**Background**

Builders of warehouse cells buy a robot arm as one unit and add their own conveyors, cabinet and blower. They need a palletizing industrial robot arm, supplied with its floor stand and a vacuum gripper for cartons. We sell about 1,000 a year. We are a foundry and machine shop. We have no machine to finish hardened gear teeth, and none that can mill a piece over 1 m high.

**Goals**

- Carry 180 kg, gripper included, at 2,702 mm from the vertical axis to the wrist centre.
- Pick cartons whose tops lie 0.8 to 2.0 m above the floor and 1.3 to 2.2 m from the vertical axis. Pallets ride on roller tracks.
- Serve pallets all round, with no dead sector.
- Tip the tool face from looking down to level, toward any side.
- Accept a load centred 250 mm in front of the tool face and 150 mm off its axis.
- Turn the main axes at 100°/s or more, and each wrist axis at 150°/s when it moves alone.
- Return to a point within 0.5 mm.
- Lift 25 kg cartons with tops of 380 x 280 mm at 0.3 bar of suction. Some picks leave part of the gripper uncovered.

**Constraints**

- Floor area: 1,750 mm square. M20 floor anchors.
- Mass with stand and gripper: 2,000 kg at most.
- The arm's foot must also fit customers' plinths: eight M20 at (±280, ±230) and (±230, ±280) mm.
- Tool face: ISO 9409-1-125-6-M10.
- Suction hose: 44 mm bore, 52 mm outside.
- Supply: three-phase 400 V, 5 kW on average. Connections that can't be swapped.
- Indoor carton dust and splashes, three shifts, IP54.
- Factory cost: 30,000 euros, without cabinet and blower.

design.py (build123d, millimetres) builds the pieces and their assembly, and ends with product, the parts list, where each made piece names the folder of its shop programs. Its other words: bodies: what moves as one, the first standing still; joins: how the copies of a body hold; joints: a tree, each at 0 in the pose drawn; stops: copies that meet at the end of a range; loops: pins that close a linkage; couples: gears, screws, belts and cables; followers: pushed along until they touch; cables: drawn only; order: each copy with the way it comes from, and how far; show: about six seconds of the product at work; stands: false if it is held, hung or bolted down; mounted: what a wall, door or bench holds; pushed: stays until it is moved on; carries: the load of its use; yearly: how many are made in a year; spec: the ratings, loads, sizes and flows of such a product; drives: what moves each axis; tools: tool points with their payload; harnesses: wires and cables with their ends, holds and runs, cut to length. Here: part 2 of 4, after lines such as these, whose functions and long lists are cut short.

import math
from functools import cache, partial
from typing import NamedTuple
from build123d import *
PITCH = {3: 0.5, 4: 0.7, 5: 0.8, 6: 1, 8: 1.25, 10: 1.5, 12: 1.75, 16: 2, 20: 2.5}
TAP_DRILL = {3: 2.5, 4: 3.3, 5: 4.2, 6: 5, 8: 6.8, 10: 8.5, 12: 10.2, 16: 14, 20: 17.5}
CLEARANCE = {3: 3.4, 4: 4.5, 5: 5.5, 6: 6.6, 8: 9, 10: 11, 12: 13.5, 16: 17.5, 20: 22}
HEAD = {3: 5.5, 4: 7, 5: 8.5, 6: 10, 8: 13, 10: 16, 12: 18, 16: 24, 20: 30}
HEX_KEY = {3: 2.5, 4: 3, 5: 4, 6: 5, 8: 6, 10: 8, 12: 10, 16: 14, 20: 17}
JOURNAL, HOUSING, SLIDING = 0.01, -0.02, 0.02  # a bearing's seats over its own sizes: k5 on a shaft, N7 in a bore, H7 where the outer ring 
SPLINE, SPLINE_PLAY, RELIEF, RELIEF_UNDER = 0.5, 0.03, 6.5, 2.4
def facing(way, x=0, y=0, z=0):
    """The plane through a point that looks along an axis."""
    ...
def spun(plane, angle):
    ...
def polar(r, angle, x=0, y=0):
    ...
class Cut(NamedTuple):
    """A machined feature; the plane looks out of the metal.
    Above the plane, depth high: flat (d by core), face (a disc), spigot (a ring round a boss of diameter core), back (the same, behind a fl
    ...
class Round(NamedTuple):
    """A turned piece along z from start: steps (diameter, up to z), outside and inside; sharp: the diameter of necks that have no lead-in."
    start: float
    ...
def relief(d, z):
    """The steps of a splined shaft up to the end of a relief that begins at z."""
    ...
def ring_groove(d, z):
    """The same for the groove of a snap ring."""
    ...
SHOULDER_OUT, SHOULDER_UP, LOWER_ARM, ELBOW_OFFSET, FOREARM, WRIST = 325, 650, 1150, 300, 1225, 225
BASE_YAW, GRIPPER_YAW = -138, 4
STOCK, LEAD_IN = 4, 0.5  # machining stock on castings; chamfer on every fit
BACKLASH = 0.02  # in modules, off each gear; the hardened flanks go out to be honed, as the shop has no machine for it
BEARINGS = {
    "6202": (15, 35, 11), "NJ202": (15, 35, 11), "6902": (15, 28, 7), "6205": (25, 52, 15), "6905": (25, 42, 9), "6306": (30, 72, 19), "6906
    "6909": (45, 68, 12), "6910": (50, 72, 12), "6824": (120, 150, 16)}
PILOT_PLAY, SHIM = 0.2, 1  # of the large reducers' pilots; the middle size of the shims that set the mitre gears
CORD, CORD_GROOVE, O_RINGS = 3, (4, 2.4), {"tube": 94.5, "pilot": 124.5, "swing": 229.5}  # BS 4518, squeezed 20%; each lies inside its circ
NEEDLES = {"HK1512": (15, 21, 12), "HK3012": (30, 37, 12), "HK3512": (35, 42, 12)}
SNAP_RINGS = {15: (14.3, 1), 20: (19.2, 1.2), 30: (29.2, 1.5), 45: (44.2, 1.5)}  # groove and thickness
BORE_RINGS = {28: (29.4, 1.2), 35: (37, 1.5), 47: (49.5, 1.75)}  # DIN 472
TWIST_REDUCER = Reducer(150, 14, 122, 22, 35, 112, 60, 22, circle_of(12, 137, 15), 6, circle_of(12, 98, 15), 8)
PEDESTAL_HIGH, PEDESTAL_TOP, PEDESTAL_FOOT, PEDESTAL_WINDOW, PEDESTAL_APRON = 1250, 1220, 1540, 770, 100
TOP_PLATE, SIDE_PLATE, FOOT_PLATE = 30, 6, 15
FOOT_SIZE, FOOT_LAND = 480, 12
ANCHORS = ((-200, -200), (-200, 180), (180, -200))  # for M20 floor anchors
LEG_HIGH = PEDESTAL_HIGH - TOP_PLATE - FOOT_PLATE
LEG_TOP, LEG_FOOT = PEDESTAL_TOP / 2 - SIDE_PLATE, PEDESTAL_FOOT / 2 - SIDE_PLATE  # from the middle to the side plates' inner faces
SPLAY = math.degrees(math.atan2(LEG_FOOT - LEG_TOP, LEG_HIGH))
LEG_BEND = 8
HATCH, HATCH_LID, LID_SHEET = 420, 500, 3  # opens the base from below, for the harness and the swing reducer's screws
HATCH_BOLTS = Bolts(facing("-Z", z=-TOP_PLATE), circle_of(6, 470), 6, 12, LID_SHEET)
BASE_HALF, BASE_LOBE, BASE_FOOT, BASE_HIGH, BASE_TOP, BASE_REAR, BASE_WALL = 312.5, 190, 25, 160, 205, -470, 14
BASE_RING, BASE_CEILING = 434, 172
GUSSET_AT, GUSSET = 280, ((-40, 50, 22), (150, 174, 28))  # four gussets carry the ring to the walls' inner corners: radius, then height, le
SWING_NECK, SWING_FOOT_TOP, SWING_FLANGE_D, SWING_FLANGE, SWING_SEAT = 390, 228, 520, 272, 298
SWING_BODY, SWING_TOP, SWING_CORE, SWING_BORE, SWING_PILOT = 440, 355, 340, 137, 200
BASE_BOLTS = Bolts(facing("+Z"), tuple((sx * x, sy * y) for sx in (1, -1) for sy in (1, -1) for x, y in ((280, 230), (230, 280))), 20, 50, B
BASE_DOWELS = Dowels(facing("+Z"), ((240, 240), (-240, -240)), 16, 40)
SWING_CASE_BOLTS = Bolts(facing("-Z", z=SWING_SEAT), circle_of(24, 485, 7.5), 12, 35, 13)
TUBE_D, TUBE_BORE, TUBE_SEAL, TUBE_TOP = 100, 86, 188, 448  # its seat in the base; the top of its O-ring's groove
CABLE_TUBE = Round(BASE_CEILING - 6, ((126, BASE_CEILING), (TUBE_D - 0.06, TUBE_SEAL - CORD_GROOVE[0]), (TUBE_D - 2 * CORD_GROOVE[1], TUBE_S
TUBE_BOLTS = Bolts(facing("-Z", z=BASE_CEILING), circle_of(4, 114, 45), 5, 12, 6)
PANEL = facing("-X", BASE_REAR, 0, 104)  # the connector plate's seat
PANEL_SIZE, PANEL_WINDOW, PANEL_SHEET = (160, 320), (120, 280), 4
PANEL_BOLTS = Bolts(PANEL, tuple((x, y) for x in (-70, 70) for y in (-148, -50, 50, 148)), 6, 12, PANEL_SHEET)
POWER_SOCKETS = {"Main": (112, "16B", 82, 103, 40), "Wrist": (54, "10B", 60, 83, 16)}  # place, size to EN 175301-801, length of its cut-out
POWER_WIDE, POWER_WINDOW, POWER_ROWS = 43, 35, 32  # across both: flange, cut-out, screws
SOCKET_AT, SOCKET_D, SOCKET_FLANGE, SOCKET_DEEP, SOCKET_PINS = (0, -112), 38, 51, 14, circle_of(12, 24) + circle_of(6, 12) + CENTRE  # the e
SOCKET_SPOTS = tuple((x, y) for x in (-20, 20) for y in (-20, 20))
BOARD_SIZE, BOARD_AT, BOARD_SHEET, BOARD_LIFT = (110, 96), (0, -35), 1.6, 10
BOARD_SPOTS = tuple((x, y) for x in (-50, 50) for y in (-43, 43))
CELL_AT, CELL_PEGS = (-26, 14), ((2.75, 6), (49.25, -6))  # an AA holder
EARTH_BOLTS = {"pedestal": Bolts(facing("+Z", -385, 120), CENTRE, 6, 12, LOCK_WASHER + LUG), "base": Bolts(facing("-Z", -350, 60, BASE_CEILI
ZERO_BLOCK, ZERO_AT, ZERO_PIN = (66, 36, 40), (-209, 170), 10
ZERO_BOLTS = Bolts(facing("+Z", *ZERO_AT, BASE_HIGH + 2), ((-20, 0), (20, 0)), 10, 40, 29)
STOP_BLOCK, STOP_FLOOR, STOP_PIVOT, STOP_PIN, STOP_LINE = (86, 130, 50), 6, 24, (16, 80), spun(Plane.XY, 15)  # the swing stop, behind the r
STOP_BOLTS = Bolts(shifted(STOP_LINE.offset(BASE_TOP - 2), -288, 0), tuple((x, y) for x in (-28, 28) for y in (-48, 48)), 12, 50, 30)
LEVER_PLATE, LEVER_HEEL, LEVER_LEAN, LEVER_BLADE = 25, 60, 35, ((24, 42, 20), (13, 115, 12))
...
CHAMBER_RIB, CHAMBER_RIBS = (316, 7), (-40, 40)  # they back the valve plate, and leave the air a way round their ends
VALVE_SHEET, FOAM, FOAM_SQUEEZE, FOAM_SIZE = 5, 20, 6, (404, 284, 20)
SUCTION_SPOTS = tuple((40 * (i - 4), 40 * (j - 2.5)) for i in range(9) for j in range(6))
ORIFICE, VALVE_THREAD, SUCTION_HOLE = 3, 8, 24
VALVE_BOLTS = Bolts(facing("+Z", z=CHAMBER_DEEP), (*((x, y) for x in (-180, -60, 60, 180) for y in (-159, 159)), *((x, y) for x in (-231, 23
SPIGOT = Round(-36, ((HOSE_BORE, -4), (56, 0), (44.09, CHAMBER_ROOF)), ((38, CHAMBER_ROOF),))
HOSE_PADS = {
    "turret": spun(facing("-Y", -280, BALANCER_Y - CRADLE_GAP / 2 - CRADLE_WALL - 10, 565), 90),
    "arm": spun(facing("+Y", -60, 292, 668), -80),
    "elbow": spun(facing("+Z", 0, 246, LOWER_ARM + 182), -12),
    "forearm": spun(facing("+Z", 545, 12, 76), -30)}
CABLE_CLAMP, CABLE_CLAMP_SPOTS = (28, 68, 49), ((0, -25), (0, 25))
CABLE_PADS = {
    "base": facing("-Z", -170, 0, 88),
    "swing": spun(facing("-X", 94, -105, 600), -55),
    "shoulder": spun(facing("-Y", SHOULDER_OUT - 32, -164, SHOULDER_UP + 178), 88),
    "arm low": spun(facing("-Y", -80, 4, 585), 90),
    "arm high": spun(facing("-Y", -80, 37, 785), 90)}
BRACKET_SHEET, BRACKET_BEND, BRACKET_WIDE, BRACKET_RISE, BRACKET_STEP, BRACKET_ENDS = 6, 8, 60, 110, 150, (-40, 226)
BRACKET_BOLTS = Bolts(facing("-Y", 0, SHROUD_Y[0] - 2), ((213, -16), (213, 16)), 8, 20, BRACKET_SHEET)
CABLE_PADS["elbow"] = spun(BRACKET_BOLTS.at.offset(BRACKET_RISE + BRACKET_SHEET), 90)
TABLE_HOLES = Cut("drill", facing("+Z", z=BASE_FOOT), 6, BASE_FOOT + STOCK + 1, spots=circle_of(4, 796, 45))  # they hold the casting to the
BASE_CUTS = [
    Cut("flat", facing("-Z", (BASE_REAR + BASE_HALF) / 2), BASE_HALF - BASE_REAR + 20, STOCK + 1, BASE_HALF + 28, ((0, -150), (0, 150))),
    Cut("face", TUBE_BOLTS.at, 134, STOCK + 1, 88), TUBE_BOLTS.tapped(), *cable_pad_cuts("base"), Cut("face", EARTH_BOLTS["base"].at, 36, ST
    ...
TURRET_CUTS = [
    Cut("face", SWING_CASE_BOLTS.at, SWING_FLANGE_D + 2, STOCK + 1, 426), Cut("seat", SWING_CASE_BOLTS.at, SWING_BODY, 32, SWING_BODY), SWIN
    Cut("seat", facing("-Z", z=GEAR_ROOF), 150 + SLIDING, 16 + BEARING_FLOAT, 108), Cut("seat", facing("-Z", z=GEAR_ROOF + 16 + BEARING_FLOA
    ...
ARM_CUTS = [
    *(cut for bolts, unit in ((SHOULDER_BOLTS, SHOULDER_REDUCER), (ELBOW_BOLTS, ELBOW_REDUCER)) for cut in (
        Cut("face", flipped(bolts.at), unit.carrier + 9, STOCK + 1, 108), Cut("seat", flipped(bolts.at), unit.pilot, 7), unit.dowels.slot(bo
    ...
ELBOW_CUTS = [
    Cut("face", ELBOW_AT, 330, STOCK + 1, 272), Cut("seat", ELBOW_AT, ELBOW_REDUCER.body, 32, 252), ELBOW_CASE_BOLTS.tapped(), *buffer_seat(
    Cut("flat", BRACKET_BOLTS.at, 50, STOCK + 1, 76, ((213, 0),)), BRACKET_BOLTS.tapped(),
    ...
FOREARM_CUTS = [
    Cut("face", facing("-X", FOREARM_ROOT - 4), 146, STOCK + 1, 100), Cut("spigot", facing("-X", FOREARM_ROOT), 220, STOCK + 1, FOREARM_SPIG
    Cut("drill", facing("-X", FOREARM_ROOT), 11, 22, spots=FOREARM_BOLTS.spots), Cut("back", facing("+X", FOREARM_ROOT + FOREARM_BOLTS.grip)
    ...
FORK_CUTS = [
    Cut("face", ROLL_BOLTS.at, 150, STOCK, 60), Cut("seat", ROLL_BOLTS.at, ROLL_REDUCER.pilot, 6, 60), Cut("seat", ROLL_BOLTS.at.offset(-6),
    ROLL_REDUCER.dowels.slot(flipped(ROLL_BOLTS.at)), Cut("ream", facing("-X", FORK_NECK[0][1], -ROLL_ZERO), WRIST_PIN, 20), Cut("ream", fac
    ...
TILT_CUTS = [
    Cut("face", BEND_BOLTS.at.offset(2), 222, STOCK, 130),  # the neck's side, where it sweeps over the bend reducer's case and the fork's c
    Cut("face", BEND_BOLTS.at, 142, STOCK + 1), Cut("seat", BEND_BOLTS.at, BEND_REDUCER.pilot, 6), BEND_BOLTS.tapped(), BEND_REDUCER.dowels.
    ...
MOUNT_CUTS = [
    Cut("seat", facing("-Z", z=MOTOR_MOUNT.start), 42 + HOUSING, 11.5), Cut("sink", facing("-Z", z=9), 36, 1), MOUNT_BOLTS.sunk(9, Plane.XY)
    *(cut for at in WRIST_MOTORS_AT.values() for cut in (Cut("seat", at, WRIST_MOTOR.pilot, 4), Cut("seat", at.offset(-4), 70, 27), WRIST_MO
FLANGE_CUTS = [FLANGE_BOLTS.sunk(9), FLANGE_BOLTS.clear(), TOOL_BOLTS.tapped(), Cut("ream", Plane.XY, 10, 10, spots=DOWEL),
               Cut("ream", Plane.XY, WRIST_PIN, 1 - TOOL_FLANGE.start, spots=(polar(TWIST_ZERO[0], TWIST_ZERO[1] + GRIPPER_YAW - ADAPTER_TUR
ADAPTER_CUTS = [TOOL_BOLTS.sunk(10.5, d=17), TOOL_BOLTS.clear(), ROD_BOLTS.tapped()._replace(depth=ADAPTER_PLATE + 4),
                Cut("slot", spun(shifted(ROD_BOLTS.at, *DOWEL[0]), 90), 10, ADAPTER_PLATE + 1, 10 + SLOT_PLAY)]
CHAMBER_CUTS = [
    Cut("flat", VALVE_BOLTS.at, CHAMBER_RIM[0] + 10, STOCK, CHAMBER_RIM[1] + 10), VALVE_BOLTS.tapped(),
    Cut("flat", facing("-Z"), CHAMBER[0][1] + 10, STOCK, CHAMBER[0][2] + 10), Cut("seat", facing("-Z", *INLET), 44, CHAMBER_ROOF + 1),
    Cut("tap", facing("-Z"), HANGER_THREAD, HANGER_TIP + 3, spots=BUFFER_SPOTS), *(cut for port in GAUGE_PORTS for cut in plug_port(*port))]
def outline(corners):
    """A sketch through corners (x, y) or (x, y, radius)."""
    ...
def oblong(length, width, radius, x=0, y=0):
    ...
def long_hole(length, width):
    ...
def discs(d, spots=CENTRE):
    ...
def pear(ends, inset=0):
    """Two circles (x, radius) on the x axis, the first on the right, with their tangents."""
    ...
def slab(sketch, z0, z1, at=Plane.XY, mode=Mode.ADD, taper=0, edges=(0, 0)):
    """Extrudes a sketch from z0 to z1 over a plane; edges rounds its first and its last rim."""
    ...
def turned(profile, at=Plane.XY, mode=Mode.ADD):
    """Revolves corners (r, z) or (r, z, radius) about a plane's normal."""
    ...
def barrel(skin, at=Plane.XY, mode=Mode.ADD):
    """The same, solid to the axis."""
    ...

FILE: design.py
def step_corners(start, steps, side, sharp=0):
    """Corners (r, z) along the steps of a turned piece, with a lead-in on each sharp edge but those of a ring's groove; side is 1 outside and -1 inside."""
    roots = [sharp, *(root for root, _ in (SNAP_RINGS if side > 0 else BORE_RINGS).values())]
    corners, radii = [], [-side * math.inf, *(side * math.inf if d in roots else d / 2 for d, _ in steps), -side * math.inf]
    for k, (d, end) in enumerate(steps):
        r = d / 2
        corners += [(r - side * LEAD_IN, start), (r, start + LEAD_IN)] if side * (r - radii[k]) > LEAD_IN + 0.2 else [(r, start)]
        corners += [(r, end - LEAD_IN), (r - side * LEAD_IN, end)] if side * (r - radii[k + 2]) > LEAD_IN + 0.2 else [(r, end)]
        start = end
    return corners


def stepped(piece):
    inside = step_corners(piece.start, piece.inside, -1) if piece.inside else [(0, piece.start), (0, piece.end)]
    turned(step_corners(piece.start, piece.outside, 1, piece.sharp) + inside[::-1])


def pilot_hole(cut):
    """Diameter and full depth of the drill that goes before a tap or reamer."""
    if cut.kind == "tap":
        return (cut.d - cut.pitch, cut.depth + 2 * cut.pitch) if cut.pitch else (TAP_DRILL[cut.d], cut.depth + 2 * PITCH[cut.d])
    return (round(cut.d - (0.3 if cut.d < 13 else 0.5), 1), cut.depth + 1) if cut.kind == "ream" else (cut.d, cut.depth)


def cutter(cut):
    """The metal that a cut takes away at one spot."""
    r = cut.d / 2
    with BuildPart() as chips:
        if cut.kind == "flat":
            slab(oblong(cut.d, cut.core, 10), 0, cut.depth)
        elif cut.kind == "face":
            barrel(((r, 0), (r, cut.depth)))
        elif cut.kind in ("spigot", "back"):
            turned(((cut.core / 2, 0), (r, 0), (r, cut.depth), (cut.core / 2, cut.depth)))
        elif cut.kind == "seat":
            barrel(((r, -cut.depth), (r, -LEAD_IN), (r + LEAD_IN, 0)))
        elif cut.kind == "sink":
            barrel(((r, -cut.depth), (r, 0)))
        elif cut.kind == "slot":
            slab(long_hole(cut.core, cut.d), -cut.depth, 0)
            slab(long_hole(cut.core + 2 * LEAD_IN, cut.d + 2 * LEAD_IN), 0, LEAD_IN, facing("-Z"), taper=45)
        else:
            d, deep = pilot_hole(cut)
            step = ((d / 2, -cut.depth), (r, -cut.depth)) if d < cut.d else ()
            barrel(((0.1, 0.06 - deep - 0.3 * d), (d / 2, -deep), *step, (r, 0)))
    return chips.part


def machine(cuts):
    """Faces first, then seats and counterbores, then holes."""
    for kinds in (("flat", "face", "spigot", "back"), ("seat", "sink", "slot"), ("drill", "ream", "tap")):
        tools = [tool.moved(cut.at.location * Pos(*spot)) for cut in cuts if cut.kind in kinds for tool in [cutter(cut)] for spot in cut.spots]
        if tools:
            add(tools, mode=Mode.SUBTRACT, clean=False)


def key_seat(key, d, z):
    slab(oblong(key.length, key.w + 0.002, key.w / 2), d / 2 - key.sunk, d / 2 + 1, facing("+X", z=z), Mode.SUBTRACT)


def keyway(key, d, z0, z1):
    slab(outline(((0, -key.w / 2), (key.reach(d), -key.w / 2), (key.reach(d), key.w / 2), (0, key.w / 2))), z0, z1, mode=Mode.SUBTRACT)


def hose_pad(pad, depth, stock=STOCK):
    slab(oblong(90, 34, 14), stock, -depth, HOSE_PADS[pad], taper=-3)


def cable_pad(pad, depth, stock=STOCK):
    slab(oblong(30, 72, 10), stock, -depth, CABLE_PADS[pad], taper=-3)


def flank(module, teeth, r, thinned=BACKLASH):
    """Half the angle of an involute tooth at a radius, in degrees."""
    pitch, pressure = module * teeth / 2, math.radians(20)
    roll = math.acos(min(pitch * math.cos(pressure) / r, 1))
    return math.degrees((math.pi / 2 - thinned) / teeth + math.tan(pressure) - pressure - math.tan(roll) + roll)


def toothed(module, teeth, thinned=BACKLASH):
    pitch = module * teeth / 2
    radii = (pitch - 1.25 * module, pitch, pitch + module + 0.05)
    edges = []
    for k in range(teeth):
        rise, fall, following = ([polar(r, (k + n) * 360 / teeth + side * flank(module, teeth, r, thinned)) for r in radii] for n, side in ((0, -1), (0, 1), (1, -1)))
        edges += [Edge.make_three_point_arc(*rise), Edge.make_line(rise[2], fall[2]), Edge.make_three_point_arc(*fall[::-1]), Edge.make_line(fall[0], following[0])]
    return Face(Wire(edges))


def spline_teeth(d):
    return round(d / SPLINE) - 2


def spline(d, z0, z1):
    slab(discs(d + 1) - toothed(SPLINE, spline_teeth(d)), z0, z1, mode=Mode.SUBTRACT)


def spline_hole(d):
    return toothed(SPLINE, spline_teeth(d), BACKLASH - SPLINE_PLAY / SPLINE)


def spline_bore(d, z0, z1):
    slab(spline_hole(d), z0, z1, mode=Mode.SUBTRACT)


def buffer_pad(bolts, zero):
    """The buffer's pad, and the boss for the zeroing pin."""
    slab(oblong(END_BUFFER[0] + 2, END_BUFFER[1] + 2, 8), STOCK, -24, bolts.at, taper=-3)
    barrel(((13, -36, 10), (13, 0, 2)), zero.at)


# ---------------------------------------------------------------- pedestal

TOP_CUTS = [BASE_BOLTS._replace(at=spun(Plane.XY, BASE_YAW)).tapped()._replace(depth=TOP_PLATE + 6), BASE_DOWELS.tight(spun(Plane.XY, BASE_YAW))._replace(depth=TOP_PLATE + 1),
            EARTH_BOLTS["pedestal"]._replace(at=Plane(Rot(0, 0, BASE_YAW) * EARTH_BOLTS["pedestal"].at.location)).tapped(), HATCH_BOLTS.tapped()]


def make_pedestal_top():
    # the base is shimmed on the rolled face, which isn't milled after welding
    with BuildPart() as top:
        slab(oblong(PEDESTAL_TOP, PEDESTAL_TOP, 6), -TOP_PLATE, 0)
        slab(discs(HATCH), -TOP_PLATE, 0, mode=Mode.SUBTRACT)
        machine(TOP_CUTS)
    return top.part


def make_hatch_lid():
    return plate(discs(HATCH_LID), LID_SHEET, HATCH_BOLTS)


def make_pedestal_side():
    slant = 1 / math.cos(math.radians(SPLAY))
    high, window = LEG_HIGH * slant - SIDE_PLATE * math.tan(math.radians(SPLAY)), (LEG_HIGH + TOP_PLATE - PEDESTAL_APRON) * slant
    half = ((PEDESTAL_WINDOW / 2, window, 6), (PEDESTAL_WINDOW / 2, 0), (LEG_FOOT, 0), (LEG_TOP, high))
    with BuildPart() as side:
        slab(outline((*half, *((-x, *rest) for x, *rest in half[::-1]))), 0, SIDE_PLATE)
    return side.part


LEG_CORNER = PEDESTAL_WINDOW / 2 + 6  # the angle stands back from the window's edge by a weld's leg


def make_leg_angle():
    foot, top = LEG_FOOT - LEG_CORNER, LEG_TOP - LEG_CORNER
    with BuildPart() as angle:
        slab(outline(((0, 0, LEG_BEND + SIDE_PLATE), (foot, 0), (foot, SIDE_PLATE), (SIDE_PLATE, SIDE_PLATE, LEG_BEND), (SIDE_PLATE, foot), (0, foot))), 0, LEG_HIGH)
        for plane in (Plane.XZ, Plane.YZ):
            slab(outline(((foot, 0), (foot, LEG_HIGH), (top, LEG_HIGH))), -10, 10, plane, Mode.SUBTRACT)
    return angle.part


def make_foot():
    with BuildPart() as foot:
        slab(oblong(FOOT_SIZE, FOOT_SIZE, 12), 0, FOOT_PLATE)
        slab(discs(26, ANCHORS), 0, FOOT_PLATE, mode=Mode.SUBTRACT)
        slab(oblong(280, 280, 40, 35, 35), 0, FOOT_PLATE, mode=Mode.SUBTRACT)  # vents the leg
    return foot.part


# ---------------------------------------------------------------- base

def base_plan(inset):
    far, near = BASE_HALF - 2 - inset, BASE_LOBE - inset
    quarter = ((far, -near, 22 - inset), (far, near, 22 - inset), (near, near, 24 + inset))
    return outline([(*polar(y, angle + 90, *polar(x, angle)), r) for angle in (0, 90, 180, 270) for x, y, r in quarter])


@cache
def base_skin():
    with BuildPart() as skin:
        slab(oblong(2 * BASE_HALF, 2 * BASE_HALF, 40), -STOCK, BASE_FOOT, taper=2, edges=(0, 3))
        slab(base_plan(0), -STOCK, BASE_HIGH, taper=1.5, edges=(0, 8))
        slab(oblong(216, 2 * BASE_LOBE + 6, 20, BASE_REAR + 110), -STOCK, BASE_TOP - 5, taper=1.5, edges=(0, 8))
        barrel(((BASE_RING / 2 + 14, BASE_HIGH - 1), (BASE_RING / 2 + 1, BASE_HIGH + 12, 16), (BASE_RING / 2, BASE_TOP + STOCK)))
        slab(oblong(PANEL_SIZE[0] + 4, PANEL_SIZE[1] + 4, 10), -14, STOCK, PANEL)
        slab(oblong(70, 30, 8), -14, STOCK, ZERO_BOLTS.at, taper=2)
        slab(oblong(STOP_BLOCK[0] + 4, STOP_BLOCK[1] + 4, 8), STOCK, -50, STOP_BOLTS.at, taper=-2)
    return skin.part


@cache
def base_room():
    with BuildPart() as room:
        slab(base_plan(BASE_WALL), -STOCK - 30, BASE_HIGH - BASE_WALL - 4, taper=1.5, edges=(0, 3))
        slab(oblong(186, 2 * BASE_LOBE - 34, 10, BASE_REAR + 110), -STOCK - 30, BASE_TOP - 5 - BASE_WALL, taper=1.5, edges=(0, 3))
        barrel(((194, 100), (190, BASE_CEILING - STOCK, 12), (TUBE_D / 2 - STOCK, BASE_CEILING - STOCK), (TUBE_D / 2 - STOCK, BASE_TOP - 2), (SWING_PILOT / 2 - STOCK, BASE_TOP - 2), (SWING_PILOT / 2 - STOCK, BASE_TOP + 40)))
        slab(oblong(*PANEL_WINDOW, 10), -40, 40, PANEL)
        slab(oblong(22, 72, 8), -90, STOCK, CABLE_PADS["base"], Mode.SUBTRACT)
        slab(oblong(STOP_BLOCK[0] + 4, STOP_BLOCK[1] + 4, 8), 0, -36, STOP_BOLTS.at, Mode.SUBTRACT)
        barrel(((15, -20), (13, STOCK)), EARTH_BOLTS["base"].at, Mode.SUBTRACT)
        for angle in range(45, 360, 90):
            loft([spun(facing("+Z", z=z), angle).location * oblong(length, wide, 6, GUSSET_AT) for z, length, wide in GUSSET], mode=Mode.SUBTRACT)
            fillet(room.edges(Select.NEW), 2.5)
    return room.part


def casting(skin, room, cuts):
    with BuildPart() as piece:
        add(skin, clean=False)
        add(room, mode=Mode.SUBTRACT, clean=False)
        machine(cuts)
    return piece.part


def make_base():
    return casting(base_skin(), base_room(), [TABLE_HOLES, *BASE_CUTS])


def turned_piece(sizes, cuts=()):
    with BuildPart() as piece:
        stepped(sizes)
        machine(cuts)
    return piece.part


TUBE_CUTS = [TUBE_BOLTS.clear()]


def make_cable_tube():
    return turned_piece(CABLE_TUBE, TUBE_CUTS)


def plate(sketch, thickness, bolts):
    with BuildPart() as piece:
        slab(sketch, 0, thickness)
        slab(discs(CLEARANCE[bolts.size], bolts.spots), 0, thickness, mode=Mode.SUBTRACT)
    return piece.part


def power_spots(pitch, y=0):
    return tuple((u * pitch / 2, y + v * POWER_ROWS / 2) for u in (-1, 1) for v in (-1, 1))


PANEL_CUTS = [
    Cut("tap", facing("+Z", *SOCKET_AT, PANEL_SHEET), 4, PANEL_SHEET + 2, spots=SOCKET_SPOTS),
    *(Cut("tap", Plane.XY.offset(PANEL_SHEET), 4, PANEL_SHEET + 2, spots=power_spots(pitch, y)) for y, _, _, pitch, _ in POWER_SOCKETS.values()),
    Cut("tap", Plane.XY.offset(PANEL_SHEET), 3, PANEL_SHEET + 2, spots=tuple((BOARD_AT[0] + u, BOARD_AT[1] + v) for u, v in BOARD_SPOTS))]


def make_connector_plate():
    with BuildPart() as panel:
        add(plate(oblong(*PANEL_SIZE, 8), PANEL_SHEET, PANEL_BOLTS))
        slab(discs(SOCKET_D + 1, (SOCKET_AT,)), 0, PANEL_SHEET, mode=Mode.SUBTRACT)
        for y, _, window, *_ in POWER_SOCKETS.values():
            slab(oblong(window, POWER_WINDOW, 2, 0, y), 0, PANEL_SHEET, mode=Mode.SUBTRACT)
        machine(PANEL_CUTS)
    return panel.part


def make_encoder_board():
    with BuildPart() as board:
        slab(oblong(*BOARD_SIZE, 2), 0, BOARD_SHEET)
        slab(discs(3.2, BOARD_SPOTS), 0, BOARD_SHEET, mode=Mode.SUBTRACT)
        slab(discs(2.6, CELL_PEGS), 0, BOARD_SHEET, facing("+Z", *CELL_AT), Mode.SUBTRACT)
    return board.part


ZERO_CUTS = [ZERO_BOLTS.sunk(ZERO_BLOCK[2] - ZERO_BOLTS.grip, Plane.XY), ZERO_BOLTS.clear(Plane.XY), Cut("ream", Plane.XY.offset(ZERO_BLOCK[2]), ZERO_PIN, ZERO_BLOCK[2] + 1)]


def make_zero_block():
    """A setting pin, dropped through the turret's deck into this block, zeroes the swing encoder; the lower end of the same hole sits on a dowel."""
    with BuildPart() as block:
        Box(*ZERO_BLOCK, align=(Align.CENTER, Align.CENTER, Align.MIN))
        machine(ZERO_CUTS)
    return block.part


STOP_CUTS = [Cut("flat", Plane.XY.offset(STOP_FLOOR), LEVER_PLATE + 1, STOP_BLOCK[2] - STOP_FLOOR, STOP_BLOCK[1] + 44),
             STOP_BOLTS.sunk(STOP_BLOCK[2] - STOP_BOLTS.grip, Plane.XY), STOP_BOLTS.clear(Plane.XY), Cut("ream", facing("+X", STOP_BLOCK[0] / 2, 0, STOP_PIVOT), STOP_PIN[0], STOP_BLOCK[0] + 1)]
LEVER_CUTS = [Cut("drill", Plane.XY.offset(LEVER_PLATE), STOP_PIN[0] + 0.5, LEVER_PLATE + 1)]


def make_stop_block():
    with BuildPart() as block:
        Box(*STOP_BLOCK, align=(Align.CENTER, Align.CENTER, Align.MIN))
        machine(STOP_CUTS)
    return block.part


def make_stop_lever():
    """The turret's lug throws it over until a heel lands on the block, so that the swing goes past half a turn each way before it is stopped."""
    lean = math.radians(LEVER_LEAN)
    keel = (STOP_FLOOR - STOP_PIVOT) / math.cos(lean)
    half = ((LEVER_HEEL, keel + LEVER_HEEL * math.tan(lean), 4), *LEVER_BLADE)
    with BuildPart() as lever:
        slab(outline(((0, keel, 30), *half, *((-x, *rest) for x, *rest in half[::-1]))), 0, LEVER_PLATE)
        machine(LEVER_CUTS)
    return lever.part


# ---------------------------------------------------------------- turret

def cheek_section(y, r, toe, foot=DECK - 12):
    """Round the shoulder axis, and down to the deck: plumb at the back, raking back to the toe in front."""
    x, z = toe - SHOULDER_OUT, foot - SHOULDER_UP
    touch = math.degrees(math.atan2(z, x) + math.acos(r / math.hypot(x, z)))
    with BuildSketch(facing("-Y", SHOULDER_OUT, y, SHOULDER_UP)) as sketch:
        with BuildLine():
            Polyline((-r, 0), (-r, z), (x, z), polar(r, touch))
            ThreePointArc(polar(r, touch), (0, r), (-r, 0))
        make_face()
    return sketch.sketch


CRADLE_IN, CRADLE_OUT = BALANCER_Y - CRADLE_GAP / 2, BALANCER_Y + CRADLE_GAP / 2
CRADLE_PLAN = ((112, 262), (-10, CRADLE_OUT + CRADLE_WALL, 160), (-420, CRADLE_OUT + CRADLE_WALL))


def outer_cradle_wall():
    with BuildPart() as wall:
        slab(outline((*CRADLE_PLAN, (-420, CRADLE_OUT), (-18, CRADLE_OUT, 134), (98, 240))), DECK_UNDER, 760)
        slab(outline((*CRADLE_BACK, (-200, 632, 150), (84, 528, 70), (110, DECK_UNDER))), -400, 0, facing("-Y"), Mode.INTERSECT)
    return wall.part


@cache
def turret_skin():
    with BuildPart() as skin:
        loft([cheek_section(*row) for row in CHEEK])
        barrel(((244, SWING_SEAT - STOCK), (244, 322, 30), (DECK_D / 2 - 8, DECK_UNDER), (DECK_D / 2, DECK_UNDER + 4, 4), (DECK_D / 2, DECK - 3, 8), (178, DECK + 3, 12), (170, 424, 16), (78, 426, 4), (75, TURRET_TOP + STOCK)), spun(Plane.XY, 180))
        for spot in SWING_CASE_BOLTS.spots:  # a boss for each screw of the swing reducer
            barrel(((15, SWING_SEAT - STOCK), (17, 320), (27, DECK_UNDER + 2)), facing("+Z", *spot))
        slab(oblong(186, 186, 28), DECK - 20 - TURRET_TOP, STOCK, SWING_MOTOR_AT)
        slab(outline(((98, 250), (-14, CRADLE_OUT + 12, 140), (-254, CRADLE_OUT + 12), (-254, 90), (0, 90))), DECK_UNDER, DECK - 2)
        add(outer_cradle_wall())
        slab(outline(((-251, DECK - 10), *CRADLE_BACK[1:], (-25, 590, 60), (-8, DECK - 10))), -CRADLE_IN, CRADLE_WALL - CRADLE_IN, facing("-Y"))
        for bolts in TRUNNION_BOLTS:
            barrel(((49, -10), (46, STOCK)), bolts.at)
        slab(oblong(*SWING_DOG[1:], 5, SWING_DOG[0]), SWING_SEAT + 9, DECK - 12, STOP_LINE, edges=(3, 4))
        buffer_pad(SHOULDER_BUFFER_BOLTS, SHOULDER_ZERO)
        hose_pad("turret", 30)
        cable_pad("swing", 34, stock=0)
        cable_pad("shoulder", 30)
    return skin.part


@cache
def turret_room():
    with BuildPart() as room:
        loft([cheek_section(min(y, SHOULDER_SEAT - CHEEK_WALL), r - CHEEK_WALL, toe - CHEEK_WALL + 16, DECK + 6) for y, r, toe in CHEEK[:-1]])
        barrel(((120, -MOTOR_BEHIND - STOCK), (123, -WALL_BEHIND - STOCK), (206, -WALL_BEHIND - STOCK), (210, 0)), SHOULDER_AT, Mode.SUBTRACT)
        barrel(((180, DECK), (174, 428, 14)), spun(Plane.XY, 180), Mode.SUBTRACT)
        barrel(((SWING_BODY / 2 - STOCK, SWING_SEAT - 50), (SWING_BODY / 2 - STOCK, SWING_SEAT + 26), (SWING_BODY / 2 + 3, SWING_SEAT + 31), (SWING_BODY / 2 + 3, SWING_TOP + 4, 3),
                (154, SWING_TOP + 4, 6), (154, GEAR_ROOF, 4), (71, GEAR_ROOF), (71, GEAR_ROOF + 12), (56, GEAR_ROOF + 12), (56, TURRET_TOP + 50)))
        barrel(((53, SWING_TOP - TURRET_TOP + 2), (53, 50)), SWING_MOTOR_AT)
        barrel(((CHEEK_POCKET / 2 + 3, -220), (CHEEK_POCKET / 2, -100), (53, -100), (53, -36), (162, -36), (172, -32), (172, 50)), SHOULDER_AT)
    return room.part


def make_turret():
    return casting(turret_skin(), turret_room(), TURRET_CUTS)


def spur_gear(gear):
    with BuildPart() as piece:
        stepped(gear.blank)
        slab(toothed(gear.module, gear.teeth), gear.blank.start - 1, gear.blank.end + 1, mode=Mode.INTERSECT)
        if gear.key:
            keyway(gear.key, gear.bore, gear.blank.start, gear.blank.end)
        else:
            spline_bore(gear.bore, gear.blank.start, gear.blank.end)
    return piece.part


def make_centre_gear():
    return spur_gear(CENTRE_GEAR)


def make_swing_pinion():
    return spur_gear(SWING_PINION)


TRUNNION_CUTS = [TRUNNION_BOLTS[0].clear(Plane.XY)]


def make_trunnion_pin():
    return turned_piece(TRUNNION_PIN, TRUNNION_CUTS)

CRANK_CUTS = [CRANK_BOLTS.sunk(11, Plane.XY.offset(-CRANK_DEEP - 1)), CRANK_BOLTS.clear(Plane.XY.offset(-CRANK_DEEP - 1))]
TUBE_COVER_CUTS = [TUBE_COVER_BOLTS.clear(Plane.XY), GLAND_BOLTS.tapped()._replace(depth=10)]


def make_crank_pin():
    return turned_piece(CRANK_PIN, CRANK_CUTS)


def make_tube_cover():
    """It turns with the turret, and shuts the cable tube and the base under it."""
    return turned_piece(TUBE_COVER, TUBE_COVER_CUTS)


# ---------------------------------------------------------------- lower arm

def arm_section(z, half, y0, y1, wall=0):
    """A full oval in two halves, which lean in from the mould's parting."""
    rim = [polar((abs(u) ** ARM_FULLNESS + abs(v) ** ARM_FULLNESS) ** (-1 / ARM_FULLNESS), angle) for angle in range(-90, 91, 30) for u, v in [polar(1, angle)]]
    deep, wide = half - wall, (y1 - y0) / 2 - wall
    return Face(Wire([Edge.make_spline([(side * deep * u, (y0 + y1) / 2 + side * wide * v, z) for u, v in rim], [Vector(way * deep, 0.03 * deep, 0) * (side * 0.6) for way in (1, -1)],
                                       parameters=list(range(len(rim))), scale=False) for side in (1, -1)]))


LOWER_AXIS, UPPER_AXIS = spun(facing("+Y"), 90), spun(facing("+Y", z=LOWER_ARM), -90)


@cache
def arm_skin():
    (low0, low1), (up0, up1) = LOWER_HUB_Y, UPPER_HUB_Y
    with BuildPart() as skin:
        loft([arm_section(*row) for row in ARM_ROWS])
        barrel(((316, -70), (247, low0 + 2, 12), (150, low0 + 2)), LOWER_AXIS, Mode.SUBTRACT)  # clears the turret
        barrel(((330, up0 - 140), (210, up0 + 2, 12), (120, up0 + 2)), UPPER_AXIS, Mode.SUBTRACT)  # clears the elbow housing
        barrel(((LOWER_HUB / 2, low0, 4), (LOWER_HUB / 2, 115, 120), (LOWER_HUB / 2 - 26, low1, 12)), LOWER_AXIS)
        barrel(((UPPER_HUB / 2, up0, 4), (UPPER_HUB / 2, 250, 100), (UPPER_HUB / 2 - 20, up1)), UPPER_AXIS)
        slab(outline((*((z, -y) for z, y in ARM_TIP), (ARM_TIP[1][0], -400), (ARM_TIP[0][0], -400))), -200, 200, facing("+X"), Mode.SUBTRACT)
        barrel(((CRANK_BOSS / 2 + 4, -60), (CRANK_BOSS / 2, STOCK)), CRANK_AT)
        for end in (0, 1):
            slab(outline(lug_corners("shoulder", end, STOP_LUG)), low0 + 1, low0 + LUG_THICK, facing("+Y"))
            slab(outline(lug_corners("elbow", end, STOP_LUG)), up0 + 1, up0 + LUG_THICK, facing("+Y", z=LOWER_ARM))
        for bolts in CORE_LID_BOLTS:
            barrel(((CORE_LID / 2 + 8, -50), (CORE_LID / 2 + 2, STOCK)), bolts.at)
        hose_pad("arm", 50)
        hose_pad("elbow", 30, stock=0)
        cable_pad("arm low", 55)
        cable_pad("arm high", 65)
    return skin.part


@cache
def arm_hollow():
    with BuildPart() as room:
        loft([arm_section(*row, ARM_WALL) for row in ARM_ROWS[1:-1]])
        barrel(((334, -70), (256, 36), (220, 36), (220, 140, 20), (178, 165, 20), (178, 330)), LOWER_AXIS, Mode.SUBTRACT)
        barrel(((348, 35), (217, 192), (166, 192), (166, 400)), UPPER_AXIS, Mode.SUBTRACT)
        for bolts in CORE_LID_BOLTS:
            barrel(((CORE_HOLE / 2, -80), (CORE_HOLE / 2, 60)), bolts.at)
    return room.part


@cache
def arm_recesses():
    floor, dish = SHOULDER_FACE + SHOULDER_BOLTS.grip + 2, ELBOW_FACE + ELBOW_BOLTS.grip + 2
    with BuildPart() as room:
        barrel(((LOWER_RECESS / 2 - 4, floor, 10), (LOWER_RECESS / 2 + 4, 260)), LOWER_AXIS)
        barrel(((CRANK_BOSS / 2 + 5, -60), (CRANK_BOSS / 2 + 1, STOCK + 1)), CRANK_AT, Mode.SUBTRACT)
        slab(oblong(270, 74, 36, 10), floor - 5, 174, spun(facing("+Y"), CRANK_LEAD), Mode.SUBTRACT, edges=(0, 5))  # a slotted rib braces the crank boss
        barrel(((CRANK_SEAT / 2 - STOCK, STOCK - CRANK_DEEP, 4), (CRANK_SEAT / 2 - 3, 20)), CRANK_AT)
        slab(oblong(190, 42, 20, 34), floor, 190, spun(facing("+Y"), CRANK_LEAD), edges=(6, 0))
        turned(((0, CAP_BOLT.at.origin.Y + STOCK), (18, CAP_BOLT.at.origin.Y + STOCK), (22, dish, 4), (UPPER_RECESS / 2 - 2, dish, 14), (UPPER_RECESS / 2 + 4, 360), (0, 360)), UPPER_AXIS)
        barrel(((202, -30), (201, 62, 10), (182, 80, 10), (181, SHOULDER_FACE + 2, 4), (162, SHOULDER_FACE + 2), (158, SHOULDER_FACE - STOCK), (56, SHOULDER_FACE - STOCK), (56, SHOULDER_FACE + 3)), LOWER_AXIS)
        barrel(((149, 125), (147, ELBOW_FACE + 2, 4), (127, ELBOW_FACE + 2), (123, ELBOW_FACE - STOCK), (56, ELBOW_FACE - STOCK), (56, ELBOW_FACE + 3)), UPPER_AXIS)
    return room.part


def make_lower_arm():
    return casting(arm_skin(), [arm_hollow(), arm_recesses()], ARM_CUTS)


def make_core_lid():
    return plate(discs(CORE_LID), LID_SHEET, CORE_LID_BOLTS[0])


def make_elbow_cap():
    _, (knee, _, bend), (rim, high) = CAP_DISH
    slope = math.atan2(high, rim - knee)
    with BuildPart() as cap:
        turned(((3.3, 0), (knee, 0, bend), (rim, high), (rim - CAP_SHEET * math.sin(slope), high + CAP_SHEET * math.cos(slope)),
                (knee - CAP_SHEET * math.tan(slope / 2), CAP_SHEET, bend - CAP_SHEET), (3.3, CAP_SHEET)))
    return cap.part


# ---------------------------------------------------------------- elbow housing, wrist drives and forearm

FOREARM_AXIS = facing("+X", z=ELBOW_OFFSET)


@cache
def elbow_skin():
    motor = ELBOW_SEAT - MOTOR_BEHIND - STOCK
    with BuildPart() as skin:
        slab(outline(SHROUD), -SHROUD_Y[1], -SHROUD_Y[0], facing("-Y"), edges=(5, 5))
        loft([facing("-Y", 0, y).location * outline(corners) for y, corners in STRAP])
        slab(outline(SADDLE), MOUNT_FACE + 3, GEAR_FLOOR - 1, Plane.YZ)
        barrel(((GEAR_CASE_D / 2 + 5, -60), (GEAR_CASE_D / 2 + 5, MOUNT_FACE + 1, 4)), spun(FOREARM_AXIS, 45), Mode.SUBTRACT)  # clears the motor mount
        slab(outline(((-60, 156), (MOUNT_FACE - STOCK, 156, 8), (MOUNT_FACE - STOCK, 400), (-60, 400))), -WEB_INSIDE, 0, facing("-Y"), Mode.SUBTRACT)
        for pocket in SHROUD_POCKETS:
            slab(outline(pocket), 6 - SHROUD_Y[1], 100, facing("-Y"), Mode.SUBTRACT)
        slab(oblong(24, 62, 6, 213), -10, STOCK, BRACKET_BOLTS.at)
        barrel(((146, motor), (ELBOW_RING / 2, ELBOW_SEAT - 18, 20), (ELBOW_RING / 2 - 2, ELBOW_RIM, 5)), spun(facing("+Y"), 180))
        barrel(((GEAR_CASE_D / 2, MOUNT_FACE - STOCK), (GEAR_CASE_D / 2, 222, 14), (114, 238, 5), (112, FOREARM_ROOT + STOCK)), spun(FOREARM_AXIS, 45))
    return skin.part


@cache
def elbow_room():
    with BuildPart() as room:
        barrel(((53, -110), (53, -32), (128, -32), (138, -28), (138, STOCK), (166, STOCK), (168, 90)), ELBOW_AT)
        barrel(((GEAR_ROOM_D / 2 - STOCK, MOUNT_FACE - 50), (GEAR_ROOM_D / 2 - STOCK, GEAR_FLOOR - 6, 5), (86, GEAR_FLOOR - 6), (82, GEAR_FLOOR),  # the ledge keeps the forearm's threads blind
                (28, GEAR_FLOOR), (28, FOREARM_ROOT - 1), (61, FOREARM_ROOT - 1), (61, FOREARM_ROOT + 50)), FOREARM_AXIS)
        slab(outline(NECK_CORE), *NECK_CORE_X, Plane.YZ, edges=(6, 10))
    return room.part


def make_elbow_housing():
    return casting(elbow_skin(), elbow_room(), ELBOW_CUTS)


BRACKET_CUTS = [BRACKET_BOLTS.clear(Plane.XY), Cut("tap", spun(Plane.XY.offset(BRACKET_RISE + BRACKET_SHEET), 90), 6, BRACKET_SHEET + 2, spots=CABLE_CLAMP_SPOTS)]


def make_cable_bracket():
    (tip, heel), t, r = BRACKET_ENDS, BRACKET_SHEET, BRACKET_BEND
    with BuildPart() as bracket:
        slab(outline(((heel, 0), (heel, t), (BRACKET_STEP + t, t, r), (BRACKET_STEP + t, BRACKET_RISE + t, r + t), (tip, BRACKET_RISE + t), (tip, BRACKET_RISE),
                      (BRACKET_STEP, BRACKET_RISE, r), (BRACKET_STEP, 0, r + t))), -BRACKET_WIDE / 2, BRACKET_WIDE / 2, Plane.XZ)
        machine(BRACKET_CUTS)
    return bracket.part


def make_bearing_retainer():
    return plate(discs(RETAINER[0]) - discs(RETAINER[1]), LID_SHEET, RETAINER_BOLTS)


def make_motor_mount():
    return turned_piece(MOTOR_MOUNT, MOUNT_CUTS)


def make_roll_pinion():
    return spur_gear(PINIONS["roll"])


def make_bend_pinion():
    return spur_gear(PINIONS["bend"])


def make_twist_pinion():
    return spur_gear(PINIONS["twist"])


def make_roll_wheel():
    return spur_gear(WHEELS["roll"])


def make_bend_wheel():
    return spur_gear(WHEELS["bend"])


def make_twist_wheel():
    return spur_gear(WHEELS["twist"])


def middle(gear):
    return (gear.blank.start + gear.blank.end) / 2


class Shaft(NamedTuple):
    """One of the three concentric shafts in the forearm, splined at both ends: where its snap rings, its two reliefs, its ball bearings and the needle cups in its bore begin."""
    d: float
    start: float
    end: float
    rings: tuple
    reliefs: tuple
    bore: float = 0
    cup: str = ""
    cups: tuple = ()
    bearings: tuple = ()

    @property
    def sizes(self):
        features = [*(ring_groove(self.d, z) for z in self.rings), *(relief(self.d, z) for z in self.reliefs), *(((self.d, z + 1), (self.d + JOURNAL, z + 11)) for z in self.bearings)]
        outside = (*(step for feature in sorted(features, key=lambda steps: steps[0][1]) for step in feature), (self.d, self.end))
        if not self.bore:
            return Round(self.start, outside, sharp=self.d - RELIEF_UNDER)
        (_, d, wide), (rear, front) = NEEDLES[self.cup], self.cups
        return Round(self.start, outside, ((d + 0.1, rear), (d + HOUSING, rear + wide), (self.bore, front), (d + HOUSING, front + wide), (d + 0.1, self.end)), self.d - RELIEF_UNDER)


def thrust_at(axis):
    """Where the thrust bearing ahead of a wheel's snap ring begins, and the next tube after it."""
    wheel = WHEELS[axis]
    z = wheel.z1 + SNAP_RINGS[wheel.bore][1]
    return z, z + THRUST[wheel.bore][1] + THRUST_PLAY


SHAFT_ENDS = {"roll": ROLL_SEAT + 4, "bend": FOREARM + BEND_APEX - BEND_SOCKET[1] - 2, "twist": FOREARM + TWIST_APEX - TWIST_SOCKET[1] - 3}
SHAFTS = {
    "roll": Shaft(45, thrust_at("bend")[1], SHAFT_ENDS["roll"], (WHEELS["roll"].z0 - 1.5, ROLL_BEARING_AT + 12), (ROLL_BEARING_AT - RELIEF, SHAFT_ENDS["roll"] - 38),
                  36, "HK3012", (199, 760), (ROLL_BEARING_AT, BULKHEAD - 12)),
    "bend": Shaft(30, thrust_at("twist")[1], SHAFT_ENDS["bend"], (WHEELS["bend"].z0 - 1.5, WHEELS["bend"].z1), (191, SHAFT_ENDS["bend"] - 28), 20, "HK1512", (278, 848)),
    "twist": Shaft(15, WHEELS["twist"].blank.start + 1, SHAFT_ENDS["twist"], (WHEELS["twist"].z1,), (168, SHAFT_ENDS["twist"] - 24))}


def splined_shaft(sizes, cuts=(), socket=None):
    with BuildPart() as shaft:
        stepped(sizes)
        machine(cuts)
        for teeth in sizes.splines:
            spline(*teeth)
        if socket:
            spline_bore(*socket)
    return shaft.part


def make_roll_shaft():
    return splined_shaft(SHAFTS["roll"].sizes)


def make_bend_shaft():
    return splined_shaft(SHAFTS["bend"].sizes)


def make_twist_shaft():
    return splined_shaft(SHAFTS["twist"].sizes)


@cache
def forearm_skin():
    with BuildPart() as skin:
        barrel(((FOREARM_SPIGOT / 2 + STOCK, FOREARM_ROOT - 4 - STOCK), (FOREARM_SPIGOT / 2 + STOCK, FOREARM_ROOT - STOCK), *FOREARM_SKIN), spun(facing("+X"), 90))
        hose_pad("forearm", 34)
        slab(oblong(16, 26, 7, 0, ROLL_ZERO - 5), ROLL_SEAT - 34, ROLL_SEAT + STOCK - 1, facing("+X"))
        for x, top in FOREARM_BOSSES:
            barrel(((17, 56), (13, top, 3)), facing("+Z", x))
    return skin.part


@cache
def forearm_room():
    r = FOREARM_BORE / 2
    with BuildPart() as room:
        barrel(((r, FOREARM_ROOT - 70), (r, 262, 10), (r + 11, 290, 30), (r + 3, 380, 200), (r - 1, BULKHEAD - 20, 6), (28, BULKHEAD - 18), (28, BULKHEAD + STOCK), (38, BULKHEAD + STOCK), (42, BULKHEAD - 1),
                (r - 1, BULKHEAD - 1, 4), (r, ROLL_SEAT - 20), (76, ROLL_SEAT - 20), (76, ROLL_SEAT + 70)), spun(facing("+X"), 90))
    return room.part


def make_forearm():
    return casting(forearm_skin(), forearm_room(), FOREARM_CUTS)


# ---------------------------------------------------------------- wrist

@cache
def fork_skin():
    with BuildPart() as skin:
        barrel(FORK_NECK, spun(facing("+X"), 90))
        slab(pear(FORK_NOSE), -RIGHT_Y[0] - 12, LEFT_Y[0] + 10, facing("+Y"))
        slab(pear(LEFT_CHEEK), LEFT_Y[0], LEFT_Y[2] + 3, facing("+Y"), edges=(9, 0))
        slab(pear(RIGHT_CHEEK), RIGHT_Y[0], RIGHT_Y[2] + 3, facing("-Y"), edges=(11, 0))
        slab(oblong(16, 26, 7, 0, ROLL_ZERO - 5), 1, 18, facing("+X", FORK_NECK[0][1]))  # lugs for the zeroing pins of roll and bend
        slab(oblong(30, 16, 7, BEND_ZERO - 7), LEFT_Y[0] + 1, LEFT_Y[0] + 16, facing("+Y"))
    return skin.part


@cache
def fork_room():
    with BuildPart() as room:
        barrel(((83, ROLL_FACE - 70), (82, ROLL_FACE + 1), (74, ROLL_FACE + 1), (72, ROLL_FACE - 3), (33.5, ROLL_FACE - 3), (33.5, -148), (24, -138), (24, -92, 8)), facing("+X"))
        slab(pear(LEFT_CHEEK, CHEEK_RIM), LEFT_Y[1] + 3, LEFT_Y[2] + 40, facing("+Y"), edges=(3, 0))
        slab(pear(RIGHT_CHEEK, CHEEK_RIM), 103, RIGHT_Y[2] + 40, facing("-Y"))
        barrel(((77, 37), (77, RIGHT_Y[1] + 3), (95.8, RIGHT_Y[1] + 3), (95.8, 110)), facing("-Y"))
        barrel(((30, 10), (30, 110)), facing("-Y", BEND_APEX))
        barrel(((21, 8), (21, 70)), facing("+Y", TWIST_APEX))
        barrel(((21, 40), (21, 70)), facing("+Y"))
    return room.part


def make_wrist_fork():
    return casting(fork_skin(), fork_room(), FORK_CUTS)


@cache
def tilt_skin():
    with BuildPart() as skin:
        barrel(((TILT_BARREL / 2, BEND_FACE - 3), (TILT_BARREL / 2, TILT_SIDE, 8)), spun(facing("+Y"), 180))
        barrel(TILT_HEAD, facing("+X"))
        barrel(((11, 32), (8, TILT_SIDE, 2)), facing("+Y", BEND_ZERO))
    return skin.part


@cache
def tilt_room():
    with BuildPart() as room:
        barrel(((29, -24, 4), (30, TILT_SIDE + 40)), spun(facing("+Y"), 180))
        barrel(((23, 10), (23, 54), (28, 58), (28, TWIST_SEAT - 21), (58, TWIST_SEAT - 21), (58, TWIST_SEAT + 40)), facing("+X"))
    return room.part


def make_tilting_housing():
    return casting(tilt_skin(), tilt_room(), TILT_CUTS)


def cover_skin(cheek):
    with BuildPart() as skin:
        slab(pear(cheek), 0, COVER_HIGH, taper=2, edges=(0, COVER_BLEND))
        slab(pear(cheek), 0, 3, facing("-Z"), taper=2)
    return skin.part


def cover_cuts(cheek, bolts):
    (x0, r0), (x1, r1) = cheek
    return [Cut("flat", facing("-Z", (x0 + r0 + x1 - r1) / 2), x0 + r0 - x1 + r1 + 10, STOCK, 2 * r0 + 10), bolts.sunk(COVER_HIGH - COVER_GRIP, Plane.XY, 16), bolts.clear(Plane.XY)]


def cover(cheek, bolts):
    with BuildPart() as piece:
        add(cover_skin(cheek))
        machine(cover_cuts(cheek, bolts))
    return piece.part


def make_left_cover():
    return cover(LEFT_CHEEK, LEFT_COVER_BOLTS)


def make_right_cover():
    return cover(RIGHT_CHEEK, RIGHT_COVER_BOLTS)


BIG_CARTRIDGE_CUTS = [BIG_CARTRIDGE_BOLTS.clear(Plane.XY.offset(-BIG_CARTRIDGE_BOLTS.at.origin.Y))]
SMALL_CARTRIDGE_CUTS = [SMALL_CARTRIDGE_BOLTS[0].clear(Plane.XY.offset(LEFT_Y[1]))]
TWIST_QUILL_CUTS = [Cut("drill", Plane.XY.offset(TWIST_QUILL.end), TWIST_SOCKET[0] - 4 * SPLINE, QUILL_SOCKET)]


def make_bend_cartridge():
    return turned_piece(BIG_CARTRIDGE, BIG_CARTRIDGE_CUTS)


def make_twist_cartridge():
    return turned_piece(SMALL_CARTRIDGE, SMALL_CARTRIDGE_CUTS)


def make_bearing_spacer():
    return turned_piece(BEARING_SPACER)


def make_bend_quill():
    return splined_shaft(BEND_QUILL, socket=BEND_SOCKET)


def make_twist_quill():
    return splined_shaft(TWIST_QUILL, TWIST_QUILL_CUTS, TWIST_SOCKET)


def make_bend_stub():
    return splined_shaft(BIG_STUB)


def make_twist_stub():
    return splined_shaft(SMALL_STUB)


def make_bend_transfer_pinion():
    return spur_gear(BEND_PINION)


def make_bend_transfer_wheel():
    return spur_gear(BEND_WHEEL)


def make_twist_transfer_pinion():
    return spur_gear(TWIST_PINION)


def make_twist_transfer_wheel():
    return spur_gear(TWIST_WHEEL)


def make_tool_flange():
    return turned_piece(TOOL_FLANGE, FLANGE_CUTS)


# ---------------------------------------------------------------- gripper

def make_tool_adapter():
    return turned_piece(ADAPTER, ADAPTER_CUTS)


def make_spacer_rod():
    with BuildPart() as rod:
        slab(discs(ROD.outside[0][0]), 0, ROD.end)
        slab(discs(ROD.inside[0][0]), 0, ROD.end, mode=Mode.SUBTRACT)
    return rod.part


def make_rod_plate():
    with BuildPart() as spider:
        add(plate(discs(ADAPTER_D), SPIDER_PLATE, ROD_BOLTS))
        machine(ROD_PLATE_CUTS)
    return spider.part


ROD_PLATE_CUTS = [Cut("drill", Plane.XY.offset(SPIDER_PLATE), 11, SPIDER_PLATE + 1, spots=ROD_BOLTS.spots),
                  Cut("drill", spun(Plane.XY.offset(SPIDER_PLATE), -ADAPTER_TURN), HANGER + 0.5, SPIDER_PLATE + 1, spots=BUFFER_SPOTS)]


def chamber_body(wall, top, bottom):
    levels = (top, CHAMBER[1][0] + wall / 2, CHAMBER[2][0] + wall / 2, bottom)
    loft([Pos(0, 0, z) * oblong(length - 2 * wall, width - 2 * wall, corner - wall) for z, (_, length, width, corner) in zip(levels, CHAMBER)], ruled=True)


@cache
def chamber_skin():
    with BuildPart() as skin:
        chamber_body(0, -3, CHAMBER[3][0])
        slab(oblong(*CHAMBER_RIM), -CHAMBER_DEEP - 3, -CHAMBER[3][0], facing("-Z"), taper=2)
    return skin.part


@cache
def chamber_room():
    with BuildPart() as room:
        chamber_body(CHAMBER_WALL, CHAMBER_ROOF, CHAMBER_DEEP + 3)
        for y in CHAMBER_RIBS:
            slab(oblong(*CHAMBER_RIB, 3, 0, y), CHAMBER_DEEP + 4, 0, mode=Mode.SUBTRACT, taper=-1)
        for spot in BUFFER_SPOTS:
            barrel(((15, 0), (13, 34, 5)), facing("+Z", *spot), Mode.SUBTRACT)
    return room.part


def make_vacuum_chamber():
    return casting(chamber_skin(), chamber_room(), CHAMBER_CUTS)


VALVE_CUTS = [Cut("tap", Plane.XY.offset(VALVE_SHEET), VALVE_THREAD, VALVE_SHEET + 3, spots=SUCTION_SPOTS)]


def make_valve_plate():
    with BuildPart() as valves:
        add(plate(oblong(*CHAMBER_RIM), VALVE_SHEET, VALVE_BOLTS))
        machine(VALVE_CUTS)
    return valves.part


def make_foam_pad():
    with BuildPart() as pad:
        slab(oblong(*FOAM_SIZE), 0, FOAM)
        slab(discs(SUCTION_HOLE, SUCTION_SPOTS), 0, FOAM, mode=Mode.SUBTRACT)
    return pad.part


def make_hose_spigot():
    return turned_piece(SPIGOT)


# ---------------------------------------------------------------- bought parts

def hexagon(across):
    with BuildSketch() as sketch:
        RegularPolygon(across / 2, 6, major_radius=False)
    return sketch.sketch


def ring(bore, d, z0, z1, mode=Mode.ADD):
    turned(((bore / 2, z0), (d / 2, z0), (d / 2, z1), (bore / 2, z1)), mode=mode)


def make_ring(bore, d, high):
    with BuildPart() as piece:
        ring(bore, d, 0, high)
    return piece.part


def make_screw(size, length, washer=0):
    r, head = size / 2, HEAD[size] / 2
    with BuildPart() as screw:
        barrel(((r - 0.5, -length), (r, 0.5 - length), (r, 0), (head, 0), (head, 0.9 * size), (head - 0.1 * size, size)), Plane.XY.offset(washer))
        slab(hexagon(HEX_KEY[size]), 0.45 * size + washer, size + washer, mode=Mode.SUBTRACT)
        if washer:
            slab(discs(2 * size), 0, washer)
    return screw.part


def make_hanger():
    (head, high), long = HANGER_HEAD, BUFFER_HIGH + SPIDER_PLATE
    with BuildPart() as screw:
        stepped(Round(-HANGER_TIP, ((HANGER_THREAD, 0), (HANGER, long), (head, long + high))))
        slab(hexagon(8), long + high / 2, long + high, mode=Mode.SUBTRACT)
    return screw.part


def make_flow_valve():
    with BuildPart() as valve:
        slab(hexagon(10), 0, 14)
        slab(discs(VALVE_THREAD), -VALVE_SHEET, 0)
        slab(discs(ORIFICE), -VALVE_SHEET, 14, mode=Mode.SUBTRACT)
    return valve.part


def make_end_buffer():
    with BuildPart() as buffer:
        slab(oblong(*END_BUFFER[:2], 3), 0, END_BUFFER[2], edges=(0, 2))
        machine([ELBOW_BUFFER_BOLTS.sunk(END_BUFFER[2] - ELBOW_BUFFER_BOLTS.grip, Plane.XY), ELBOW_BUFFER_BOLTS.clear(Plane.XY)])
    return buffer.part


def make_plug():
    with BuildPart() as plug:
        barrel(((5, -8), (5, 0), (7, 0), (7, 3)))
        slab(hexagon(5), -2, 3, mode=Mode.SUBTRACT)
    return plug.part


def make_dowel(d, length):
    return turned_piece(Round(0, ((d, length),)))


def make_key(key):
    with BuildPart() as piece:
        slab(oblong(key.length, key.w + 0.002, key.w / 2), 0, key.h)
    return piece.part


def race(number):
    bore, d, _ = BEARINGS[number]
    return bore + 0.32 * (d - bore)


def make_inner_ring(number):
    return make_ring(BEARINGS[number][0], race(number), BEARINGS[number][2])


def make_outer_ring(number):
    bore, d, wide = BEARINGS[number]
    with BuildPart() as outer:
        ring(d + bore - race(number), d, 0, wide)
        ring(race(number) + 0.06, d - 1, 0.3, wide - 0.3)
    return outer.part


def make_snap_ring(d):
    groove, wide = SNAP_RINGS[d]
    with BuildPart() as clip:
        ring(groove, d + 4, 0, wide)
        slab(oblong(d, 3, 1, -d / 2), 0, wide, mode=Mode.SUBTRACT)
    return clip.part


def make_bore_ring(d):
    groove, wide = BORE_RINGS[d]
    with BuildPart() as clip:
        ring(d - 4, groove, 0, wide)
        slab(oblong(d, 6, 1, -d / 2), 0, wide, mode=Mode.SUBTRACT)
    return clip.part


def make_o_ring(bore):
    with BuildPart() as seal:
        with Locations((0, 0, -CORD_GROOVE[1] / 2)):
            Torus((bore + CORD) / 2, CORD / 2)
    return seal.part


def o_ring_groove(bore, face):
    (wide, deep), r = CORD_GROOVE, (bore + CORD) / 2
    turned(((r - wide / 2, 0), (r + wide / 2, 0), (r + wide / 2, -deep), (r - wide / 2, -deep)), face, Mode.SUBTRACT)


def make_lip_seal():
    with BuildPart() as seal:
        turned(((60.15, 0), (60.15, 12), (50, 12), (47, 4), (48.5, 1), (52, 9), (57.5, 9), (57.5, 0)))
    return seal.part


def make_cap_seal():
    r = TWIST_REDUCER.bore / 2
    with BuildPart() as seal:
        turned(((0, CAP_SEAL), (r + 0.1, CAP_SEAL), (r + 0.1, LEAD_IN), (r - 0.4, 0), (r - 1.5, 0), (r - 1.5, CAP_SEAL - 1.5), (0, CAP_SEAL - 1.5)))
    return seal.part


def make_grommet():
    r = TUBE_BORE / 2
    with BuildPart() as grommet:
        turned(((r + 0.4, -12), (r + 0.4, 0), (r + 6, 0), (r + 6, 7, 3), (r - 4, 7, 5), (r - 4, -12, 2)))
    return grommet.part


def octagon(square, corner, radius):
    a, b = square / 2, square / 2 - corner
    return outline([(*spot, radius) for spot in ((a, -b), (a, b), (b, a), (-b, a), (-a, b), (-a, -b), (-b, -a), (b, -a))])

@cache
def make_motor_case(motor):
    size, length = motor.square, motor.length
    with BuildPart() as case:
        slab(octagon(size, 0.08 * size, 3), -motor.flange, 0)
        slab(octagon(size - 4, 0.27 * size, 6), -0.62 * length, -motor.flange)
        slab(octagon(size - 1, 0.29 * size, 6), -0.82 * length, -0.62 * length, edges=(3, 1))  # brake
        barrel(((0.32 * size, -length, 6), (0.34 * size, -0.8 * length)))  # encoder
        barrel(((motor.pilot / 2 - 0.02, -1), (motor.pilot / 2 - 0.02, 2.5), (motor.pilot / 2 - 0.5, 3)))
        for d, x, y, z in motor.sockets:  # angled sockets that look to the rear
            slab(discs(d, ((x, y),)), z, z + d + 12, edges=(0, 3))
            slab(oblong(d - 1, d - 1, 3, z + d / 2 + 11, -y), size / 2 - 6, x, facing("+X"))
        barrel(((0.24 * size + 0.5, -0.6 * length - 0.2), (0.24 * size + 0.5, 0.2 - motor.flange), (motor.shaft / 2 + 4.03, 0.2 - motor.flange), (motor.shaft / 2 + 4.03, 4)), mode=Mode.SUBTRACT)
        slab(discs(CLEARANCE[motor.screw], motor.bolts(Plane.XY).spots), -motor.flange, 0, mode=Mode.SUBTRACT)
        slab(discs(HEAD[motor.screw] + 6, motor.bolts(Plane.XY).spots), -length, -motor.flange, mode=Mode.SUBTRACT)
        if size > O_RINGS["pilot"]:
            o_ring_groove(O_RINGS["pilot"], Plane.XY)
    return case.part


def motor_key_at(motor):
    return (motor.shoulder + motor.reach) / 2


@cache
def make_motor_rotor(motor):
    r, magnets = motor.shaft / 2, 0.24 * motor.square
    with BuildPart() as rotor:
        barrel(((magnets, -0.6 * motor.length), (magnets, -motor.flange), (r + 4, -motor.flange), (r + 4, motor.shoulder), (r, motor.shoulder), (r, motor.reach - 1), (r - 1, motor.reach)))
        key_seat(motor.key, motor.shaft, motor_key_at(motor))
        slab(discs(motor.end_screw), motor.reach - 22, motor.reach, mode=Mode.SUBTRACT)
    return rotor.part


INPUT_COLLAR = (19.95, 30.05)


def make_reducer_case(unit, tapped=False, pin_holes=()):
    body, core = (unit.body - (PILOT_PLAY if unit.body > 200 else PILOT_PLAY / 2)) / 2, unit.carrier / 2 + 0.03
    with BuildPart() as case:
        turned(((core, -unit.back), (body - 1, -unit.back), (body, 1 - unit.back), (body, 0), (unit.flange_d / 2, 0), (unit.flange_d / 2, unit.flange), (body, unit.flange),
                (body, unit.face - 6), (body - 1, unit.face - 5), (core, unit.face - 5), (core, unit.flange + 0.1), (core + 3, unit.flange + 0.1), (core + 3, -0.1), (core, -0.1)))
        slab(discs(unit.case_screw if tapped else CLEARANCE[unit.case_screw], unit.case_spots + pin_holes), 0, unit.flange, mode=Mode.SUBTRACT)
    return case.part


def make_reducer_carrier(unit, through=None, seal=0):
    r = unit.carrier / 2
    with BuildPart() as carrier:
        turned(((unit.bore / 2, -unit.back), (r, -unit.back), (r, 0), (r + 2.5, 0), (r + 2.5, unit.flange), (r, unit.flange), (r, unit.face),
                (unit.pilot / 2 - 0.02, unit.face), (unit.pilot / 2 - 0.02, unit.face + 4), (unit.pilot / 2 - 1, unit.face + 5), (unit.bore / 2, unit.face + 5)))
        if through:
            ring(unit.bore - 1, unit.bore + 7, *INPUT_COLLAR, Mode.SUBTRACT)
            slab(discs(CLEARANCE[unit.screw], unit.spots), -unit.back, unit.face, mode=Mode.SUBTRACT)
            slab(discs(HEAD[unit.screw] + 2, unit.spots), -unit.back, unit.face - through.grip, mode=Mode.SUBTRACT)
        else:
            slab(discs(unit.screw, unit.spots), unit.face - 2 * unit.screw, unit.face, mode=Mode.SUBTRACT)
        machine([unit.dowels.tight()])
        if seal:
            o_ring_groove(seal, facing("+Z", z=unit.face))
    return carrier.part
